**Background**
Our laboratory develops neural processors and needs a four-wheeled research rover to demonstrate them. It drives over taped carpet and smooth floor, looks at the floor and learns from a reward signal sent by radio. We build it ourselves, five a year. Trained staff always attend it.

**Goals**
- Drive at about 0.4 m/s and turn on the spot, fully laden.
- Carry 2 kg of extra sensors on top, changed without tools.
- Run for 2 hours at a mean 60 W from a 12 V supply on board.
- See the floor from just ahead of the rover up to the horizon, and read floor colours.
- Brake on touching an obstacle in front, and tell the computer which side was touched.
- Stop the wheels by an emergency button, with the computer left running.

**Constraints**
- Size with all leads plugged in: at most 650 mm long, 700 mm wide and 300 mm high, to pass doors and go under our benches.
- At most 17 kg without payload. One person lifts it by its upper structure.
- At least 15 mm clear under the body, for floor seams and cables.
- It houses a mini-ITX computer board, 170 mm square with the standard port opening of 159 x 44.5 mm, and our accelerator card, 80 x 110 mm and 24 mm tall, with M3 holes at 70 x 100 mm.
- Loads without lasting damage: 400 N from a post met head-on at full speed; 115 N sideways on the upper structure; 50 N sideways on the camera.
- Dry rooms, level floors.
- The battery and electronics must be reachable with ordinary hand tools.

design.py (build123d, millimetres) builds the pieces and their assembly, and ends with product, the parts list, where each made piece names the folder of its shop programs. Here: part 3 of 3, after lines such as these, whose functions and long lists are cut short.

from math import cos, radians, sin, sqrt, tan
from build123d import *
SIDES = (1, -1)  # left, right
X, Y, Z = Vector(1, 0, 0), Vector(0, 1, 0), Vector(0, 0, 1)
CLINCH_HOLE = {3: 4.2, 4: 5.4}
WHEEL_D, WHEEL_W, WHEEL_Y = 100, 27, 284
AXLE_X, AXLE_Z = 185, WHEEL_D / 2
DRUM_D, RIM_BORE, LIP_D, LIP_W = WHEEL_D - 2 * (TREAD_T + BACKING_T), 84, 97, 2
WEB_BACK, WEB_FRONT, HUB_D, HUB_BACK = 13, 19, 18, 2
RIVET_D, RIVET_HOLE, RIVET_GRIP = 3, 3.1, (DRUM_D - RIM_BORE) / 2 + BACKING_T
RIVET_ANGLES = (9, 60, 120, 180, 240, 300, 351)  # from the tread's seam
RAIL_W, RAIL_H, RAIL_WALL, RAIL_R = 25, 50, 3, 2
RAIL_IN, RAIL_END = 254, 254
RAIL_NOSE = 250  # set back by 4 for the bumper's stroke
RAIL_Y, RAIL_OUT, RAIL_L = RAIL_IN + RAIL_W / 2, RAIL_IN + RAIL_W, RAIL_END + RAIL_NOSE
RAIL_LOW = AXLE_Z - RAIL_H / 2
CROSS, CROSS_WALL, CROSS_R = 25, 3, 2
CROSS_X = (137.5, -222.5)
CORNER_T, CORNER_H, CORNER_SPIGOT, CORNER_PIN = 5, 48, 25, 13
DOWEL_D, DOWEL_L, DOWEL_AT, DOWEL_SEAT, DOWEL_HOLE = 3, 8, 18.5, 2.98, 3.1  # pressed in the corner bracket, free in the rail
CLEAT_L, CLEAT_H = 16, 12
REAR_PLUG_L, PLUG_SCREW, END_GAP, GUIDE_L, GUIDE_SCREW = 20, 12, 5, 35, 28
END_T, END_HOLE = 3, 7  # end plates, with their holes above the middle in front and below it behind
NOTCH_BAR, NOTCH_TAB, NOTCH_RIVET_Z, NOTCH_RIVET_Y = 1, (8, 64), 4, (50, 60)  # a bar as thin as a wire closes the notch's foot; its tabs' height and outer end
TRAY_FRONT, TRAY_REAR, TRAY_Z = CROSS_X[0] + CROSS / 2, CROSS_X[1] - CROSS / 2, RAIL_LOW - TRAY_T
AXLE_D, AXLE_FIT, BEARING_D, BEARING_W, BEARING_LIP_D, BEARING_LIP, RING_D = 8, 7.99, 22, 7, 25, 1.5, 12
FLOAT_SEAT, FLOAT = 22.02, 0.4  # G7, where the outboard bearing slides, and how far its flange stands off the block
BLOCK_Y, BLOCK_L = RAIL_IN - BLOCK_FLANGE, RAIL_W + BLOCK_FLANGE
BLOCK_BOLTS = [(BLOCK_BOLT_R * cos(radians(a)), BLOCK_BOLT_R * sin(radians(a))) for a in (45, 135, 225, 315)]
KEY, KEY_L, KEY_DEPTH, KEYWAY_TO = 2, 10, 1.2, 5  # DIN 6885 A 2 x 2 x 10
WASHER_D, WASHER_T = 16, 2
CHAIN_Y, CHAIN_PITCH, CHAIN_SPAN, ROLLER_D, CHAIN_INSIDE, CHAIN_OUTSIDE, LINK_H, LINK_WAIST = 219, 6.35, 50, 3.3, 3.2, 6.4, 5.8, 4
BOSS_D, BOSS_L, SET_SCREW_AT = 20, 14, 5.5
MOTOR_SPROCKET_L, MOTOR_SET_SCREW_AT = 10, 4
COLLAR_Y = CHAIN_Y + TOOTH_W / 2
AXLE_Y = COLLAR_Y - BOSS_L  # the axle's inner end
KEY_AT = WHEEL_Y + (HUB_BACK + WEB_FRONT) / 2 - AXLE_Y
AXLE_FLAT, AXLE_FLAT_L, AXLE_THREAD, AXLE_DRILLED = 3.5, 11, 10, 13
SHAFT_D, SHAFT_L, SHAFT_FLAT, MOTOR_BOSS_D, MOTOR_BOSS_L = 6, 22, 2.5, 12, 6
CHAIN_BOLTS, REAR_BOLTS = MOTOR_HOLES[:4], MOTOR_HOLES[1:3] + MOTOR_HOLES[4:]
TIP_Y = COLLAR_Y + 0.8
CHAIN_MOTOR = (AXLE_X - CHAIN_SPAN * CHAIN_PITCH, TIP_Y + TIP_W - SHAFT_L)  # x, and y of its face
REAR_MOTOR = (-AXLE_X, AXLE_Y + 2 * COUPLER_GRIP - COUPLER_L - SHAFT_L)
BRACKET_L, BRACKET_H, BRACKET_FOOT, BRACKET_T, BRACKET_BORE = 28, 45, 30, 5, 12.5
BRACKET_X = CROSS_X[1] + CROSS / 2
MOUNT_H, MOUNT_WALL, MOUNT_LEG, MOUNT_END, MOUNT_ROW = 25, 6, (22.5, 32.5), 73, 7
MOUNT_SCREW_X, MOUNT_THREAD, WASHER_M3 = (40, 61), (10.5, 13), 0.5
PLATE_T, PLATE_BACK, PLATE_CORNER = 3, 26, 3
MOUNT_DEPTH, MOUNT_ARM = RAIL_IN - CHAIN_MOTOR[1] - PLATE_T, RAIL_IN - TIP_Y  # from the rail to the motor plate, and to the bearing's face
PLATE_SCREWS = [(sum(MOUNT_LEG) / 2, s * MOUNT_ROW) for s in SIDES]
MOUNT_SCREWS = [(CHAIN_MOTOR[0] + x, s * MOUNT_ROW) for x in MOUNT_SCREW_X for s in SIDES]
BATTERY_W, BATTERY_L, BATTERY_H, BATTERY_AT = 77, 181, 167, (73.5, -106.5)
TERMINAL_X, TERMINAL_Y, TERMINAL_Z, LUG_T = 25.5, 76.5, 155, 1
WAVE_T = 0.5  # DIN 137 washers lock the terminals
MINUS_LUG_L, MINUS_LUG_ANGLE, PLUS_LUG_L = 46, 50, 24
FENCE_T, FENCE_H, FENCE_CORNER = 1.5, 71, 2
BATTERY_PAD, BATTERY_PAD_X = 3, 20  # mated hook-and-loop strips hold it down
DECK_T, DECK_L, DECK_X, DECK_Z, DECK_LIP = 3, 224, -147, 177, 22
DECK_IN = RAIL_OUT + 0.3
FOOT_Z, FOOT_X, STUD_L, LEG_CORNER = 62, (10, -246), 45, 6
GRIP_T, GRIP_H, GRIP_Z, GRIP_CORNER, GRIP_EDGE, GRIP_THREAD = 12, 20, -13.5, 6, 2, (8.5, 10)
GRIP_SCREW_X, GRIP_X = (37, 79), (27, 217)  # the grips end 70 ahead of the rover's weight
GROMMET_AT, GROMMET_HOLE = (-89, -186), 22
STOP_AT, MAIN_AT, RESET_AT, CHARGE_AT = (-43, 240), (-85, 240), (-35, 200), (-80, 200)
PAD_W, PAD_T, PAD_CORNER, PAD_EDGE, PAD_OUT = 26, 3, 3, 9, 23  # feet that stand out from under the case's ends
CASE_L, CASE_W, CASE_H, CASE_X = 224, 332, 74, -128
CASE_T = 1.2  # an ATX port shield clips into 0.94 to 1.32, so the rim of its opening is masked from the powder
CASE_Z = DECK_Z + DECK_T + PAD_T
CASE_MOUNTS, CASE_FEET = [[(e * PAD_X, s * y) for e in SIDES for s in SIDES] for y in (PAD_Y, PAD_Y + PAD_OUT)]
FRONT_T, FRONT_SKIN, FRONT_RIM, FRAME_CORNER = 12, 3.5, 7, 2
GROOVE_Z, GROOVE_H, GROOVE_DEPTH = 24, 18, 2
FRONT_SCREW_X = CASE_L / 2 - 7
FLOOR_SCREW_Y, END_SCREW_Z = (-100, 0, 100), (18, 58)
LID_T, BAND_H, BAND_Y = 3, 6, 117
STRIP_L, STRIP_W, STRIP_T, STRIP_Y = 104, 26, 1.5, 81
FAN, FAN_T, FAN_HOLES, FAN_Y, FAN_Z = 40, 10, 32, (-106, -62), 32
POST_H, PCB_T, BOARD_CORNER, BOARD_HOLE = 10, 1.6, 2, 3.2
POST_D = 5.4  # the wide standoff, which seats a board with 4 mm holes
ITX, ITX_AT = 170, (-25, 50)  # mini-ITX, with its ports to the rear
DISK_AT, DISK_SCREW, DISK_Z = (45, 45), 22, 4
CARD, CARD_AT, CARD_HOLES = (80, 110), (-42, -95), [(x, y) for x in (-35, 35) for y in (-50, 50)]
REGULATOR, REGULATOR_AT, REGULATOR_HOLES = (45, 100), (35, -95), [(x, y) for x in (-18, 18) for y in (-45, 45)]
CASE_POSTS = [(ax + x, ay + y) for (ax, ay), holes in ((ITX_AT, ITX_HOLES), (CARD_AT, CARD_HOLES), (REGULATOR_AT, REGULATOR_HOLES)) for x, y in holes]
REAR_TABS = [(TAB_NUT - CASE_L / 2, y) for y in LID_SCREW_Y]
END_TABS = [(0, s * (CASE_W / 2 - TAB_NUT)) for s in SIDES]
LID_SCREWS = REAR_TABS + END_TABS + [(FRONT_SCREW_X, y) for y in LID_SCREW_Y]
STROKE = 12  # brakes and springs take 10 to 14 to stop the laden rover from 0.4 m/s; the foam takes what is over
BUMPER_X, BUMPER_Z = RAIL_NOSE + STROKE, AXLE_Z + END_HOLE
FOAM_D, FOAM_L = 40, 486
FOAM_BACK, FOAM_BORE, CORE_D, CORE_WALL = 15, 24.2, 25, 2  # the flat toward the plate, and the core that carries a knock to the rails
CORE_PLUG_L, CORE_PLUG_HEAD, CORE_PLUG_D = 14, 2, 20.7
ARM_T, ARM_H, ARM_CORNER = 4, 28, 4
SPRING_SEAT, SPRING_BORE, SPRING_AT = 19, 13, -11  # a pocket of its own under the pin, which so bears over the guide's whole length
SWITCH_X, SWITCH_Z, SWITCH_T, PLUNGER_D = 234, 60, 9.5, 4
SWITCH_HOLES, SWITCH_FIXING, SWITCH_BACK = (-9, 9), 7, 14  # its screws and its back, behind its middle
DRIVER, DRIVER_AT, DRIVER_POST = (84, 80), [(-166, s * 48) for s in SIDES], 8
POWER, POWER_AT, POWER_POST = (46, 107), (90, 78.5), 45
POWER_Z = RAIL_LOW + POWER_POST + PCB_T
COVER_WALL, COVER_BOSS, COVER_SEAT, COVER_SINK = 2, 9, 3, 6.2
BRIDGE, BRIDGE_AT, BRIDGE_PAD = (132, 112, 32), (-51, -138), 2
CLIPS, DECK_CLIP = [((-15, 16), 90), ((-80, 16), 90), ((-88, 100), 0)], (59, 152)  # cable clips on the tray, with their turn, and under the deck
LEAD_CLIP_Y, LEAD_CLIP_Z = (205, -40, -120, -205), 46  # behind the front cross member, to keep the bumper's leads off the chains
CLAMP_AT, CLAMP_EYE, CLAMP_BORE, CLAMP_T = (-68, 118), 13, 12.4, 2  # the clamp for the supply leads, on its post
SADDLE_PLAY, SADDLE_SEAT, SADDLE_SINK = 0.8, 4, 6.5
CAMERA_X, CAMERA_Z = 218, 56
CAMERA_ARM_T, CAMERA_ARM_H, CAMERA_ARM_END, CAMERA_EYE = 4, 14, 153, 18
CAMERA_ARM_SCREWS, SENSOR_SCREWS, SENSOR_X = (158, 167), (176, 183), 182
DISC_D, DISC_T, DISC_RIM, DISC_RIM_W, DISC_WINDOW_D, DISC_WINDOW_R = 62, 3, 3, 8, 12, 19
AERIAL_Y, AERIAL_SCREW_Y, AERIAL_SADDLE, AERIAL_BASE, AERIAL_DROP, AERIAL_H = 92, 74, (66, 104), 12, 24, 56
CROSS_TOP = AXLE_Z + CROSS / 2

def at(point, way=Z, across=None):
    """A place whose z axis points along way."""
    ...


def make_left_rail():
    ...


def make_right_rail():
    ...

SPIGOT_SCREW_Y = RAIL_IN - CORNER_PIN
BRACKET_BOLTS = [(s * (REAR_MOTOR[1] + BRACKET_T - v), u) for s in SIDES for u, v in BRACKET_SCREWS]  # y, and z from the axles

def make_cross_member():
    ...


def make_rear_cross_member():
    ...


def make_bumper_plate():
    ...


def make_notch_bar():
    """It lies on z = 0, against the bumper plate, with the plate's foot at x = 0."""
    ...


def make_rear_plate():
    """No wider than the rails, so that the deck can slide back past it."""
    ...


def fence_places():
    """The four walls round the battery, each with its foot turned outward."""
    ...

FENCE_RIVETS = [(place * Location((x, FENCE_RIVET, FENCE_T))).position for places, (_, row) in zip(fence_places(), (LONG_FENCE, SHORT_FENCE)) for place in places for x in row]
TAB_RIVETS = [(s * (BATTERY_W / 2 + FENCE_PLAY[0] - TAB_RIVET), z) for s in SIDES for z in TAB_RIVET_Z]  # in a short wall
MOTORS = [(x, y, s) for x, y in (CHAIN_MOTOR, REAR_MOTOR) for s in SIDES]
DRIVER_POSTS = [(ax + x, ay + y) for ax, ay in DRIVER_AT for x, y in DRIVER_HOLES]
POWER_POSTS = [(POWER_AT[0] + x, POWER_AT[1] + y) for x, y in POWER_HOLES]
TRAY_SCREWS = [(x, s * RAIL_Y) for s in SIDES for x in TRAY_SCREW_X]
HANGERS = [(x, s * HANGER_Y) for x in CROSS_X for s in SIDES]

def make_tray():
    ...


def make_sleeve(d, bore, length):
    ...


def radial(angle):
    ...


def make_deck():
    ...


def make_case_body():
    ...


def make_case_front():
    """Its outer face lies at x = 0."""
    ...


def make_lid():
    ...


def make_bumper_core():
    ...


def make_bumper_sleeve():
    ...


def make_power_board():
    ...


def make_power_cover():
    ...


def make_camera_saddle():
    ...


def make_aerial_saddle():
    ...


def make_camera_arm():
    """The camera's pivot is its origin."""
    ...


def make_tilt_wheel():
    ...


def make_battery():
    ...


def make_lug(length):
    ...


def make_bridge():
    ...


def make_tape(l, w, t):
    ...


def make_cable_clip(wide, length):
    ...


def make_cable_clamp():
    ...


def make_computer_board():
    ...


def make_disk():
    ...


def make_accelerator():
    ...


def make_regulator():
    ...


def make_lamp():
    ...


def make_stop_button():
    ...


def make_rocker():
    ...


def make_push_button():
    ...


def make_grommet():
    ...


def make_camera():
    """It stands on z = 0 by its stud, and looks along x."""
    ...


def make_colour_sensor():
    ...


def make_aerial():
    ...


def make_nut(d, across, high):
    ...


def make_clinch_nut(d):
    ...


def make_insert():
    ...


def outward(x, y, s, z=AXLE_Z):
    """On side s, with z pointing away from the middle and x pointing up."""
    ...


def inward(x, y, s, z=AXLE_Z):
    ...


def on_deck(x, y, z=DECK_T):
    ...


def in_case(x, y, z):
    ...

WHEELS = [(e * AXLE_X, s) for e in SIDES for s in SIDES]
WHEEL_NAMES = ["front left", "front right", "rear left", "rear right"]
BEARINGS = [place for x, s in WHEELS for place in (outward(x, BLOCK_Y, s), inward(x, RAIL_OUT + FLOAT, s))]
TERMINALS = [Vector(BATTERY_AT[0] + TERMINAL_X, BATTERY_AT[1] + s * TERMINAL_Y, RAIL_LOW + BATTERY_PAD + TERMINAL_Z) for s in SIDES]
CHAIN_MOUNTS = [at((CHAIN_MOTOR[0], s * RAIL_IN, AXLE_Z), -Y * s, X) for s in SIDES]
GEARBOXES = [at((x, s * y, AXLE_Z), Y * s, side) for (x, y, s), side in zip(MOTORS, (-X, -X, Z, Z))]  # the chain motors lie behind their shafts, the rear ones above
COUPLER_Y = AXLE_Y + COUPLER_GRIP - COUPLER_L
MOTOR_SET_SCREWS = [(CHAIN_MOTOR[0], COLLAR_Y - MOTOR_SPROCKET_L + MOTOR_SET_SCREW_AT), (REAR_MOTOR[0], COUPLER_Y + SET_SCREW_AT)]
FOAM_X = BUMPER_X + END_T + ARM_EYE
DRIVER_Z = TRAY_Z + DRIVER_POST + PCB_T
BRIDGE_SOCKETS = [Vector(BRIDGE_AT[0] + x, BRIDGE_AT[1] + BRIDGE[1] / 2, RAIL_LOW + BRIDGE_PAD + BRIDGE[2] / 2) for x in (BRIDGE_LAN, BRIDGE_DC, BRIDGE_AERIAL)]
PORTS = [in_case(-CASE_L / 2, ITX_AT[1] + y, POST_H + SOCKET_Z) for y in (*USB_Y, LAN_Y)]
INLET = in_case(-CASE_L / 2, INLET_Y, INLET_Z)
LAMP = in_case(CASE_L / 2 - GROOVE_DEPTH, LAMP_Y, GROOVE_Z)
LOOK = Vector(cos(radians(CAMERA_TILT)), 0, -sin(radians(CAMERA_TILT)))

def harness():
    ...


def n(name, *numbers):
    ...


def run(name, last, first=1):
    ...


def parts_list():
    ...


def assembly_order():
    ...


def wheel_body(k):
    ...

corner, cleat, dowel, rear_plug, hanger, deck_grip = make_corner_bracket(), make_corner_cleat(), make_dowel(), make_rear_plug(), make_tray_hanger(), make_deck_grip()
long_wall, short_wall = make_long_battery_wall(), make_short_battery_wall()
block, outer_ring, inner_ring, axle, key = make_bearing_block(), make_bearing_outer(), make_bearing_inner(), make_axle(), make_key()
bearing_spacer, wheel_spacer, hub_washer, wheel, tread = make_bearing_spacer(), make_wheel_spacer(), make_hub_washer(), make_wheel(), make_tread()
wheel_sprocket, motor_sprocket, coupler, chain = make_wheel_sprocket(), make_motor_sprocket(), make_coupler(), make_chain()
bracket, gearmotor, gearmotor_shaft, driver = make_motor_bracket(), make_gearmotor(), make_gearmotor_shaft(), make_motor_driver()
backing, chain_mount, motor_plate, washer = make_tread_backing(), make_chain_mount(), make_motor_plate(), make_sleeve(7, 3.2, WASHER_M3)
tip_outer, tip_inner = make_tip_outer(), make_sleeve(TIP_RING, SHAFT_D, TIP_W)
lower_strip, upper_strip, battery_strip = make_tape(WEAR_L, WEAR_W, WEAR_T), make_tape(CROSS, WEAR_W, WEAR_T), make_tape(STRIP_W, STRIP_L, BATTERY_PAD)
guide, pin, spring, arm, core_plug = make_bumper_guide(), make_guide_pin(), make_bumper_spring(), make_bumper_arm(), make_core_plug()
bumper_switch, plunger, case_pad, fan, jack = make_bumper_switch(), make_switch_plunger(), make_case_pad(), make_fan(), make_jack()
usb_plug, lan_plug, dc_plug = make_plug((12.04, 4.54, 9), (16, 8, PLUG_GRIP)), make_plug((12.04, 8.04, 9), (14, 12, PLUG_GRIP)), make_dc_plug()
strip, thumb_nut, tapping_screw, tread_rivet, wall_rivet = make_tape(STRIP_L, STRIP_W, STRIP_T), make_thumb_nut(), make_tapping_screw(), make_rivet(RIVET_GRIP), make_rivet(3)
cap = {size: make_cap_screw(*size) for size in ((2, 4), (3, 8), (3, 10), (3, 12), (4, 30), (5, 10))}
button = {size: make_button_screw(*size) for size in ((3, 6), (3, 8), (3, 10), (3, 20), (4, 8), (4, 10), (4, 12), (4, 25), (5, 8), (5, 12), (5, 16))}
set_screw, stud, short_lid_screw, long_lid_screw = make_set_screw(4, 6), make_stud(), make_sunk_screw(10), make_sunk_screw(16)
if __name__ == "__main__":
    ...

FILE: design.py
    clinch_m3, clinch_m4, jack_nut, power_post = make_clinch_nut(3), make_clinch_nut(4), make_nut(8, 13, 4), make_nut(3, 5.5, POWER_POST)
    driver_post, case_post = make_sleeve(CLINCH_HOLE[3], 3, DRIVER_POST), make_sleeve(POST_D, 3, POST_H)
    clip, lead_clip, wave_washer = make_cable_clip(34, 14), make_cable_clip(12, 10), make_sleeve(11, 5.3, WAVE_T)

    assembly = Compound(children=[
        Location((0, RAIL_Y, AXLE_Z)) * make_left_rail(),  # Left rail-1
        Location((0, -RAIL_Y, AXLE_Z)) * make_right_rail(),  # Right rail-1
        Location((CROSS_X[0], 0, AXLE_Z)) * make_cross_member(),  # Cross member-1
        Location((CROSS_X[1], 0, AXLE_Z)) * make_rear_cross_member(),  # Rear cross member-1
        *[inward(x, RAIL_IN, s) * corner for x in CROSS_X for s in SIDES],  # Corner bracket
        *[outward(x, RAIL_IN - CORNER_T, s, AXLE_Z + e * DOWEL_AT) * dowel for x in CROSS_X for s in SIDES for e in SIDES],  # Corner dowel
        *[outward(x, RAIL_IN + RAIL_WALL, s) * cap[5, 10] for x in CROSS_X for s in SIDES],  # Corner screw
        *[Location((CROSS_X[0], s * SPIGOT_SCREW_Y, CROSS_TOP + CLEAT_H / 2)) * cleat for s in SIDES],  # Corner cleat
        *[Location((CROSS_X[0], s * SPIGOT_SCREW_Y, CROSS_TOP + CLEAT_H)) * button[4, 25] for s in SIDES],  # Cleat screw
        *[Location((CROSS_X[1], s * SPIGOT_SCREW_Y, CROSS_TOP)) * button[4, 12] for s in SIDES],  # Spigot screw
        *[at((-RAIL_END, s * RAIL_Y, AXLE_Z), X, Z) * rear_plug for s in SIDES],  # Rear plug
        *[at((PLUG_SCREW - RAIL_END, s * RAIL_Y, RAIL_LOW), -Z) * button[4, 10] for s in SIDES],  # Plug screw
        *[at((RAIL_NOSE - GUIDE_SCREW, s * RAIL_Y, RAIL_LOW), -Z) * button[4, 12] for s in SIDES],  # Guide screw
        at((BUMPER_X, 0, AXLE_Z), X, Z) * make_bumper_plate(),  # Bumper plate-1
        at((BUMPER_X + END_T, 0, RAIL_LOW), X, Z) * make_notch_bar(),  # Notch bar-1
        *[at((BUMPER_X + END_T + NOTCH_BAR, s * y, RAIL_LOW + NOTCH_RIVET_Z), X) * tread_rivet for s in SIDES for y in NOTCH_RIVET_Y],  # Notch rivet
        at((-RAIL_END - END_GAP, 0, AXLE_Z), -X, -Z) * make_rear_plate(),  # Rear plate-1
        *[at((-RAIL_END - END_GAP - END_T, s * RAIL_Y, AXLE_Z - END_HOLE), -X) * button[5, 12] for s in SIDES],  # Rear plate screw
        Location((0, 0, TRAY_Z)) * make_tray(),  # Tray-1
        *[at((x, y, TRAY_Z), -Z) * button[3, 6] for x, y in TRAY_SCREWS],  # Tray screw
        *[Location((x, y, RAIL_LOW)) * hanger for x, y in HANGERS],  # Tray hanger
        *[at((x, y, TRAY_Z), -Z) * button[3, 20] for x, y in HANGERS],  # Hanger screw
        *[place * long_wall for place in fence_places()[0]],  # Long battery wall
        *[place * short_wall for place in fence_places()[1]],  # Short battery wall
        *[Location(p) * wall_rivet for p in FENCE_RIVETS],  # Wall rivet
        *[place * at((x, 2 * FENCE_T, z), Y) * wall_rivet for place in fence_places()[1] for x, z in TAB_RIVETS],  # Tab rivet

        *[outward(x, BLOCK_Y, s) * block for x, s in WHEELS],  # Bearing block
        *[inward(x + u, BLOCK_Y, s, AXLE_Z + v) * cap[3, 10] for x, s in WHEELS for u, v in BLOCK_BOLTS],  # Block screw
        *[place * outer_ring for place in BEARINGS],  # Bearing outer ring
        *[place * inner_ring for place in BEARINGS],  # Bearing inner ring
        *[outward(x, BLOCK_Y + BEARING_W - BEARING_LIP, s) * bearing_spacer for x, s in WHEELS],  # Bearing spacer
        *[outward(x, AXLE_Y, s) * axle for x, s in WHEELS],  # Axle
        *[outward(x, RAIL_OUT + FLOAT + BEARING_LIP, s) * wheel_spacer for x, s in WHEELS],  # Wheel spacer
        *[at((x, s * (AXLE_Y + KEY_AT), AXLE_Z + AXLE_D / 2 - KEY_DEPTH), Z, Y) * key for x, s in WHEELS],  # Key
        *[outward(x, WHEEL_Y, s) * wheel for x, s in WHEELS],  # Wheel
        *[outward(x, WHEEL_Y + WHEEL_W / 2, s) * backing for x, s in WHEELS],  # Tread backing
        *[outward(x, WHEEL_Y + WHEEL_W / 2, s) * tread for x, s in WHEELS],  # Tread
        *[outward(x, WHEEL_Y + WHEEL_W / 2, s) * at(radial(a) * (RIM_BORE / 2 - 0.08 + RIVET_GRIP), radial(a)) * tread_rivet for x, s in WHEELS for a in RIVET_ANGLES],  # Tread rivet
        *[outward(x, WHEEL_Y + WEB_FRONT, s) * hub_washer for x, s in WHEELS],  # Hub washer
        *[outward(x, WHEEL_Y + WEB_FRONT + WASHER_T, s) * cap[3, 10] for x, s in WHEELS],  # Hub screw
        *[outward(AXLE_X, AXLE_Y, s) * wheel_sprocket for s in SIDES],  # Wheel sprocket
        *[outward(CHAIN_MOTOR[0], COLLAR_Y - MOTOR_SPROCKET_L, s) * motor_sprocket for s in SIDES],  # Motor sprocket
        *[outward(-AXLE_X, COUPLER_Y, s) * coupler for s in SIDES],  # Coupler
        *[Location((x, s * (AXLE_Y + SET_SCREW_AT), AXLE_Z + AXLE_FLAT + 6)) * set_screw for x, s in WHEELS],  # Axle set screw
        *[Location((x, s * y, AXLE_Z + SHAFT_FLAT + 6)) * set_screw for x, y in MOTOR_SET_SCREWS for s in SIDES],  # Motor set screw
        *[at((CHAIN_MOTOR[0], s * CHAIN_Y, AXLE_Z), Y, X) * chain for s in SIDES],  # Chain
        *[Location(((CHAIN_MOTOR[0] + AXLE_X) / 2 - CROSS / 2, s * CHAIN_Y, RAIL_LOW)) * lower_strip for s in SIDES],  # Lower wear strip
        *[Location((CROSS_X[0], s * CHAIN_Y, CROSS_TOP)) * upper_strip for s in SIDES],  # Upper wear strip
        *[place * chain_mount for place in CHAIN_MOUNTS],  # Chain mount

        *[inward(x, RAIL_IN - MOUNT_WALL, s, AXLE_Z + z) * washer for s in SIDES for x, z in MOUNT_SCREWS],  # Slide washer
        *[inward(x, RAIL_IN - MOUNT_WALL - WASHER_M3, s, AXLE_Z + z) * cap[3, 10] for s in SIDES for x, z in MOUNT_SCREWS],  # Slide screw
        *[outward(CHAIN_MOTOR[0], TIP_Y, s) * tip_outer for s in SIDES],  # Tip outer ring
        *[outward(CHAIN_MOTOR[0], TIP_Y, s) * tip_inner for s in SIDES],  # Tip inner ring
        *[place * Location((0, 0, MOUNT_DEPTH)) * motor_plate for place in CHAIN_MOUNTS],  # Motor plate
        *[place * Location((x, y, MOUNT_DEPTH + PLATE_T)) * button[4, 12] for place in CHAIN_MOUNTS for x, y in PLATE_SCREWS],  # Plate screw
        *[at((BRACKET_X, s * (REAR_MOTOR[1] + BRACKET_T), AXLE_Z), X, Z * s) * bracket for s in SIDES],  # Motor bracket
        *[at((BRACKET_X - CROSS, y, AXLE_Z + z), -X) * cap[4, 30] for y, z in BRACKET_BOLTS],  # Bracket screw
        *[place * gearmotor for place in GEARBOXES],  # Gearmotor
        *[outward(x, y, s) * gearmotor_shaft for x, y, s in MOTORS],  # Gearmotor shaft
        *[place * Location((u, v, PLATE_T)) * button[3, 6] for place in GEARBOXES[:2] for u, v in CHAIN_BOLTS],  # Chain motor screw
        *[place * Location((u, v, BRACKET_T)) * button[3, 8] for place in GEARBOXES[2:] for u, v in REAR_BOLTS],  # Motor screw

        *[Location((x, y, TRAY_Z)) * driver_post for x, y in DRIVER_POSTS],  # Driver standoff
        *[Location((x, y, DRIVER_Z - PCB_T)) * driver for x, y in DRIVER_AT],  # Motor driver
        *[Location((x, y, DRIVER_Z)) * button[3, 6] for x, y in DRIVER_POSTS],  # Driver screw
        *[Location((x, y, RAIL_LOW)) * power_post for x, y in POWER_POSTS],  # Power post
        *[at((x, y, TRAY_Z), -Z) * button[3, 8] for x, y in POWER_POSTS + [CLAMP_AT]],  # Post screw
        Location((*POWER_AT, POWER_Z - PCB_T)) * make_power_board(),  # Power board-1
        Location((*POWER_AT, POWER_Z)) * make_power_cover(),  # Power cover-1
        *[Location((x, y, POWER_Z + COVER_SEAT)) * cap[3, 10] for x, y in POWER_POSTS],  # Cover screw
        *[Location((*place, RAIL_LOW), turn) * clip for place, turn in CLIPS],  # Cable clip
        at(on_deck(*DECK_CLIP, 0), -Z) * clip,  # Deck clip-1
        *[at((CROSS_X[0] - CROSS / 2, y, LEAD_CLIP_Z), -X, Z) * lead_clip for y in LEAD_CLIP_Y],  # Lead clip
        Location((*CLAMP_AT, RAIL_LOW)) * power_post,  # Clamp post-1
        Location((*CLAMP_AT, RAIL_LOW + POWER_POST)) * make_cable_clamp(),  # Cable clamp-1
        Location((*CLAMP_AT, RAIL_LOW + POWER_POST + CLAMP_T)) * button[3, 8],  # Clamp screw-1
        Location((*BRIDGE_AT, RAIL_LOW)) * make_tape(100, 50, BRIDGE_PAD),  # Bridge tape-1
        Location((*BRIDGE_AT, RAIL_LOW + BRIDGE_PAD)) * make_bridge(),  # Wireless bridge-1
        *[Location((BATTERY_AT[0] + s * BATTERY_PAD_X, BATTERY_AT[1], RAIL_LOW)) * battery_strip for s in SIDES],  # Battery strip
        Location((*BATTERY_AT, RAIL_LOW + BATTERY_PAD)) * make_battery(),  # Battery-1
        Location(TERMINALS[0], 90) * make_lug(PLUS_LUG_L),  # Plus lug-1
        Location(TERMINALS[1], MINUS_LUG_ANGLE) * make_lug(MINUS_LUG_L),  # Minus lug-1
        *[Location(p + Z * LUG_T) * wave_washer for p in TERMINALS],  # Terminal washer
        *[Location(p + Z * (LUG_T + WAVE_T)) * button[5, 8] for p in TERMINALS],  # Terminal screw

        Location((CROSS_X[0], 0, CROSS_TOP)) * make_camera_saddle(),  # Camera saddle-1
        Location((CROSS_X[0], AERIAL_Y, CROSS_TOP)) * make_aerial_saddle(),  # Aerial saddle-1
        *[Location((CROSS_X[0], y, CROSS_TOP + SADDLE_SEAT)) * cap[3, 8] for y in (0, AERIAL_SCREW_Y)],  # Saddle screw
        Location((CROSS_X[0], AERIAL_Y, CROSS_TOP + AERIAL_BASE)) * make_insert(),  # Aerial insert-1
        Location((CROSS_X[0], AERIAL_Y, CROSS_TOP + AERIAL_BASE)) * make_aerial(),  # Aerial-1
        at((CAMERA_X, 0, CAMERA_Z), -Y, X) * make_camera_arm(),  # Camera arm-1
        *[at((x, -CAMERA_ARM_T, CAMERA_Z), -Y) * tapping_screw for x in CAMERA_ARM_SCREWS],  # Camera arm screw
        at((SENSOR_X, -CAMERA_ARM_T, CAMERA_Z), -Y, X) * make_colour_sensor(),  # Colour sensor-1
        *[at((x, 0, CAMERA_Z), Y) * button[3, 10] for x in SENSOR_SCREWS],  # Sensor screw
        at((CAMERA_X, 0, CAMERA_Z), Y, Z) * make_tilt_wheel(),  # Tilt wheel-1
        at((CAMERA_X, DISC_T, CAMERA_Z), Y, LOOK) * make_camera(),  # Camera-1
        at((CAMERA_X, -CAMERA_ARM_T, CAMERA_Z), -Y) * thumb_nut,  # Camera nut-1

        *[at((RAIL_NOSE, s * RAIL_Y, AXLE_Z), -X, Z) * guide for s in SIDES],  # Bumper guide
        *[at((RAIL_NOSE - GUIDE_L, s * RAIL_Y, BUMPER_Z), X) * pin for s in SIDES],  # Guide pin
        *[at((RAIL_NOSE - SPRING_SEAT, s * RAIL_Y, AXLE_Z + SPRING_AT), X) * spring for s in SIDES],  # Bumper spring
        *[at((BUMPER_X + END_T, s * FOAM_L / 2, BUMPER_Z), X, Y * s) * arm for s in SIDES],  # Bumper arm
        *[at((BUMPER_X + END_T + ARM_T, s * RAIL_Y, BUMPER_Z), X) * button[5, 16] for s in SIDES],  # Pin screw
        outward(FOAM_X, CORE_PLUG_HEAD - FOAM_L / 2, 1, BUMPER_Z) * make_bumper_core(),  # Bumper core-1
        *[inward(FOAM_X, FOAM_L / 2, s, BUMPER_Z) * core_plug for s in SIDES],  # Core plug
        outward(FOAM_X, -FOAM_L / 2, 1, BUMPER_Z) * make_bumper_sleeve(),  # Bumper sleeve-1
        *[outward(FOAM_X, FOAM_L / 2 + ARM_T, s, BUMPER_Z) * button[5, 12] for s in SIDES],  # Core screw
        *[at((SWITCH_X, s * RAIL_IN, SWITCH_Z), -Y * s, -Z * s) * bumper_switch for s in SIDES],  # Bumper switch
        *[at((SWITCH_X, s * (RAIL_IN - SWITCH_T / 2), SWITCH_Z), X) * plunger for s in SIDES],  # Switch plunger
        *[inward(SWITCH_X - SWITCH_FIXING, RAIL_IN - SWITCH_T, s, SWITCH_Z + z) * cap[3, 12] for s in SIDES for z in SWITCH_HOLES],  # Switch screw

        Location(on_deck(0, 0, 0)) * make_deck(),  # Deck-1
        *[at(on_deck(0, s * (DECK_IN + DECK_T), GRIP_Z), Y * s, Z * s) * deck_grip for s in SIDES],  # Deck grip
        *[inward(DECK_X + x, DECK_IN, s, DECK_Z + GRIP_Z) * cap[5, 10] for s in SIDES for x in GRIP_SCREW_X],  # Grip screw
        *[outward(FOOT_X[0], RAIL_IN + STUD_L, s, FOOT_Z) * stud for s in SIDES],  # Deck stud
        *[outward(FOOT_X[0], DECK_IN + DECK_T, s, FOOT_Z) * thumb_nut for s in SIDES],  # Deck nut
        *[outward(FOOT_X[1], DECK_IN + DECK_T, s, FOOT_Z) * button[5, 16] for s in SIDES],  # Deck screw
        Location(on_deck(*GROMMET_AT, 0)) * make_grommet(),  # Grommet-1
        Location(on_deck(*STOP_AT)) * make_stop_button(),  # Stop button-1
        at(on_deck(*STOP_AT, 0), -Z) * make_nut(16, 24, 8),  # Stop nut-1
        Location(on_deck(*MAIN_AT)) * make_rocker(),  # Main switch-1
        Location(on_deck(*RESET_AT)) * make_push_button(),  # Reset button-1
        at(on_deck(*RESET_AT, 0), -Z) * make_nut(10, 16, 5),  # Reset nut-1
        Location(on_deck(*CHARGE_AT)) * jack,  # Charge socket-1
        at(INLET, -X) * jack,  # Computer inlet-1
        *[place * jack_nut for place in (at(on_deck(*CHARGE_AT, 0), -Z), at(INLET + X * CASE_T, X))],  # Socket nut

        *[Location(in_case(x, y, -PAD_T), 180 * (y < 0)) * case_pad for x, y in CASE_MOUNTS],  # Case pad
        *[at(in_case(x, y, -PAD_T - DECK_T), -Z) * clinch_m4 for x, y in CASE_FEET],  # Foot nut
        *[Location(in_case(x, y, 0)) * button[4, 8] for x, y in CASE_FEET],  # Foot screw
        Location(in_case(0, 0, 0)) * make_case_body(),  # Case body-1
        *[Location(in_case(x, y, CASE_T)) * clinch_m4 for x, y in CASE_MOUNTS],  # Mount nut
        *[at(in_case(x, y, -PAD_T), -Z) * button[4, 8] for x, y in CASE_MOUNTS],  # Mount screw
        *[at(in_case(x, y, CASE_H - CASE_T), -Z) * clinch_m3 for x, y in REAR_TABS + END_TABS],  # Lid nut
        *[Location(in_case(x, y, 0)) * case_post for x, y in CASE_POSTS],  # Case standoff
        Location(in_case(*ITX_AT, POST_H)) * make_computer_board(),  # Computer board-1
        Location(in_case(ITX_AT[0] + DISK_AT[0], ITX_AT[1] + DISK_AT[1], POST_H + DISK_Z)) * make_disk(),  # Disk-1
        Location(in_case(ITX_AT[0] + DISK_AT[0] + DISK_SCREW, ITX_AT[1] + DISK_AT[1], POST_H + DISK_Z + 1)) * cap[2, 4],  # Disk screw-1
        Location(in_case(*CARD_AT, POST_H)) * make_accelerator(),  # Neural accelerator-1
        Location(in_case(*REGULATOR_AT, POST_H)) * make_regulator(),  # Regulator-1
        *[Location(in_case(x, y, POST_H + PCB_T)) * button[3, 6] for x, y in CASE_POSTS],  # Board screw
        *[at(in_case(CASE_T - CASE_L / 2, y, FAN_Z), X) * fan for y in FAN_Y],  # Fan
        *[at(in_case(-CASE_L / 2, y + e * FAN_HOLES / 2, FAN_Z + s * FAN_HOLES / 2), -X) * button[3, 8] for y in FAN_Y for e in SIDES for s in SIDES],  # Fan screw
        Location(in_case(CASE_L / 2, 0, 0)) * make_case_front(),  # Case front-1
        at(LAMP, X) * make_lamp(),  # Lamp-1
        at(LAMP - X * (FRONT_SKIN - GROOVE_DEPTH), -X) * make_nut(10, 16, 5),  # Lamp nut-1
        *[at(in_case(FRONT_SCREW_X, y, 0), -Z) * button[3, 8] for y in FLOOR_SCREW_Y],  # Floor screw
        *[outward(CASE_X + FRONT_SCREW_X, CASE_W / 2, s, CASE_Z + z) * button[3, 8] for s in SIDES for z in END_SCREW_Z],  # End screw
        Location(in_case(0, 0, CASE_H)) * make_lid(),  # Lid-1
        *[Location(in_case(x, y, CASE_H + LID_T)) * short_lid_screw for x, y in LID_SCREWS if abs(y) < BAND_Y],  # Field screw
        *[Location(in_case(x, y, CASE_H + LID_T + BAND_H)) * long_lid_screw for x, y in LID_SCREWS if abs(y) > BAND_Y],  # Band screw
        *[Location(in_case(0, s * STRIP_Y, CASE_H + LID_T)) * strip for s in SIDES],  # Lid strip
        *[at(p, -X, Z) * usb_plug for p in PORTS[:4]],  # USB plug
        *[place * lan_plug for place in (at(PORTS[4], -X, Z), at(BRIDGE_SOCKETS[0], Y, Z))],  # Network plug
        *[place * dc_plug for place in (at(INLET - X * 2, -X, -Y), at(BRIDGE_SOCKETS[1], Y, Z))],  # Supply plug
    ])

    hinge, plungers = {"type": "hinge", "on": "frame", "axis": [0, 1, 0]}, ("left plunger", "right plunger")
    product = {
        "name": "Four-wheeled research rover",
        "yearly": 5,
        "pieces": parts_list(),
        "bodies": {
            "frame": ["Left rail-1"],
            **{f"{name} wheel": wheel_body(k) for k, name in enumerate(WHEEL_NAMES, 1)},
            **{f"{name} motor": [f"{piece}-{k}" for piece in ("Gearmotor shaft", "Motor sprocket", "Motor set screw", "Tip inner ring")] for k, name in enumerate(WHEEL_NAMES[:2], 1)},
            "bumper": ["Bumper plate-1", "Notch bar-1", *run("Notch rivet", 4), "Bumper core-1", "Bumper sleeve-1", *[c for name in ("Guide pin", "Bumper arm", "Pin screw", "Core plug", "Core screw") for c in run(name, 2)]],
            **{name: n("Switch plunger", k) for k, name in enumerate(plungers, 1)},
        },
        # Thread locker holds the set screws, the screws of hubs, motors, frame, grips and bumper, and each deck stud in its rail; it is not listed
        "joins": [
            *[[f"Bearing outer ring-{k}", f"Bearing block-{(k + 1) // 2}", "press"] for k in range(1, 9, 2)],
            *[[f"Tip outer ring-{k}", f"Chain mount-{k}", "press"] for k in (1, 2)],
            *[[f"Corner dowel-{k}", f"Corner bracket-{(k + 1) // 2}", "press"] for k in range(1, 9)],
            *[[c, "Deck-1", "press"] for c in run("Foot nut", 4)],
            *[[c, f"Wheel-{k // len(RIVET_ANGLES) + 1}", "stake"] for k, c in enumerate(run("Tread rivet", 4 * len(RIVET_ANGLES)))],
            *[[c, "Tray-1", "press"] for c in run("Driver standoff", 8)],
            *[[c, "Case body-1", "press"] for c in run("Case standoff", 12) + run("Mount nut", 4) + run("Lid nut", 6)],
            *[[c, "Computer board-1", "press"] for c in run("USB plug", 4) + ["Network plug-1"]],
            *[[c, "Wireless bridge-1", "press"] for c in ("Network plug-2", "Supply plug-2")],
            *[[c, "Bumper core-1", "glue"] for c in run("Core plug", 2)],
            *[[c, "Tray-1", "glue"] for c in run("Cable clip", len(CLIPS)) + run("Lower wear strip", 2) + run("Battery strip", 2)], ["Deck clip-1", "Deck-1", "glue"],
            *[[c, "Cross member-1", "glue"] for c in run("Lead clip", len(LEAD_CLIP_Y)) + run("Upper wear strip", 2)],
            *[[f"Tread-{k}", f"Tread backing-{k}", "glue"] for k in range(1, 5)],
            *[[c, "Lid-1", "glue"] for c in run("Lid strip", 2)],
            ["Supply plug-1", "Computer inlet-1", "press"], ["Aerial insert-1", "Aerial saddle-1", "press"], ["Main switch-1", "Deck-1", "snap"],
            ["Bridge tape-1", "Tray-1", "glue"], ["Wireless bridge-1", "Bridge tape-1", "glue"], *[["Battery-1", c, "rests"] for c in run("Battery strip", 2)],
        ],
        "joints": [
            *[{"name": f"{name} wheel", "moves": f"{name} wheel", "at": [x, s * (WHEEL_Y + WHEEL_W / 2), AXLE_Z], **hinge} for name, (x, s) in zip(WHEEL_NAMES, WHEELS)],
            *[{"name": f"{name} motor", "moves": f"{name} motor", "at": [x, s * y, AXLE_Z], **hinge} for name, (x, y, s) in zip(WHEEL_NAMES[:2], MOTORS)],
            {"name": "bumper", "type": "slide", "on": "frame", "moves": "bumper", "at": [RAIL_NOSE, 0, BUMPER_Z], "axis": [-1, 0, 0], "range": [0, STROKE]},
            *[{"name": name, "type": "slide", "on": "frame", "moves": name, "at": [SWITCH_X, s * (RAIL_IN - SWITCH_T / 2), SWITCH_Z], "axis": [-1, 0, 0], "range": [0, STROKE]} for name, s in zip(plungers, SIDES)],
        ],
        "stops": [{"joint": "bumper", "at": 0, "between": ["Guide pin-1", "Bumper guide-1"]}, {"joint": "bumper", "at": STROKE, "between": ["Bumper plate-1", "Left rail-1"]}],
        "followers": [{"joint": name, "between": [f"Switch plunger-{k}", "Bumper plate-1"], "toward": -1} for k, name in enumerate(plungers, 1)],
        "springs": [{"copy": f"Bumper spring-{k}", "from": ["frame", [RAIL_NOSE - SPRING_SEAT, s * RAIL_Y, AXLE_Z + SPRING_AT]], "to": ["bumper", [BUMPER_X, s * RAIL_Y, AXLE_Z + SPRING_AT]]} for k, s in enumerate(SIDES, 1)],
        "couples": [{"follows": f"{name} motor", "drive": f"{name} wheel", "between": [f"Motor sprocket-{k}", f"Wheel sprocket-{k}"], "belt": f"Chain-{k}"} for k, name in enumerate(WHEEL_NAMES[:2], 1)],
        "drives": [{"joint": f"{name} wheel", "by": [f"Gearmotor-{k}", f"Gearmotor shaft-{k}"], "rated": 1.65, "peak": 4.4, "speed": 456, "brake": False} for k, name in enumerate(WHEEL_NAMES, 1)],
        "rolls": {"along": [1, 0, 0], "wheels": [[f"{name} wheel", f"Tread-{k}"] for k, name in enumerate(WHEEL_NAMES, 1)]},
        "tools": [{"on": "Lid-1", "at": list(in_case(0, 0, CASE_H + LID_T)), "payload_kg": 2}],
        "carries": [{"on": ["Lid-1"], "newtons": 20}],
        # Battery rail: 12 V, 17 Ah, by two 4 mm2 leads to the power board's 32 A terminal; 27 A with all motors stalled. Four fuses hang on it side by side.
        # Motor rails, left and right: 12 V, each by a 15 A fuse and a 16 A changeover relay; a red 1.5 mm2 twin lead takes 11 A at stall to each motor driver.
        #   Each gearmotor (2.2 A at its rated torque, 5.5 A at stall) has a 12 A bridge with current sense, a 3 A resettable fuse and a red 0.75 mm2 twin lead. Its encoder has 5 V and two inputs by a grey lead.
        #   The left driver serves the two left motors and the right one the right; each has a grey USB lead to the computer.
        #   There are no holding brakes: the bridges short the windings, and a relay that has dropped shorts its rail through 0.47 ohm, so that the motors brake through the bridges' diodes.
        # Logic rail: 12 V, 7.5 A fuse, through the main switch, to the computer's inlet (4 A), the wireless bridge (0.5 A) and the stop circuit (0.1 A).
        # Stop circuit, by black leads: the stop button feeds the reset button and, beside it, a holding contact; these feed the coils of the holding relay and both motor relays.
        #   After a stop, or after switching on, the rails stay dead until reset is pressed. Each driver senses its rail, clears its outputs when that falls, and waits for the computer to enable it anew.
        # Bumper: each normally closed switch goes to its own side's driver, and by the link lead to the other. An open switch or a broken lead brakes all four motors and bars forward drive;
        #   reverse stays free, and the computer is told which side it was.
        # Charging: socket, 3 A fuse, battery rail.
        # In the case: the regulator gives 12 V 8 A to the computer board and the accelerator; the board feeds both fans and the lamp,
        #   and gives 5 V by white USB leads to the camera and the colour sensor. The bridge has a grey network lead and a white one to the aerial.
        "cables": harness(),
        "order": assembly_order(),
        "show": [{"light": True, "seconds": 0.5}, {"move": {"roll": 450}, "seconds": 2.5}, {"move": {"bumper": STROKE}, "seconds": 0.4}, {"move": {"bumper": 0}, "seconds": 0.4}, {"move": {"roll": 0}, "seconds": 2.5}],
        "spec": {"size": [FOAM_X + FOAM_D / 2 + RAIL_END + END_GAP + END_T, 2 * (WHEEL_Y + WHEEL_W), CASE_Z + CASE_H + LID_T + BAND_H], "grams": 13000, "volts": 12, "watts": 60, "run_hours": 2,
                 # A post met at 0.4 m/s, a side push that slides the rover, and a knock on the camera
                 "loads": [{"on": "Bumper core-1", "newtons": 400, "way": [-1, 0, 0], "at": [FOAM_X + CORE_D / 2, 0, BUMPER_Z]},
                           {"on": "Deck-1", "newtons": 115, "way": [0, 1, 0], "at": list(on_deck(0, -DECK_IN + 2 * DECK_T))},
                           {"on": "Camera arm-1", "newtons": 50, "way": [0, -1, 0], "at": [CAMERA_X, 0, CAMERA_Z + CAMERA_ARM_H / 2]}]},
    }
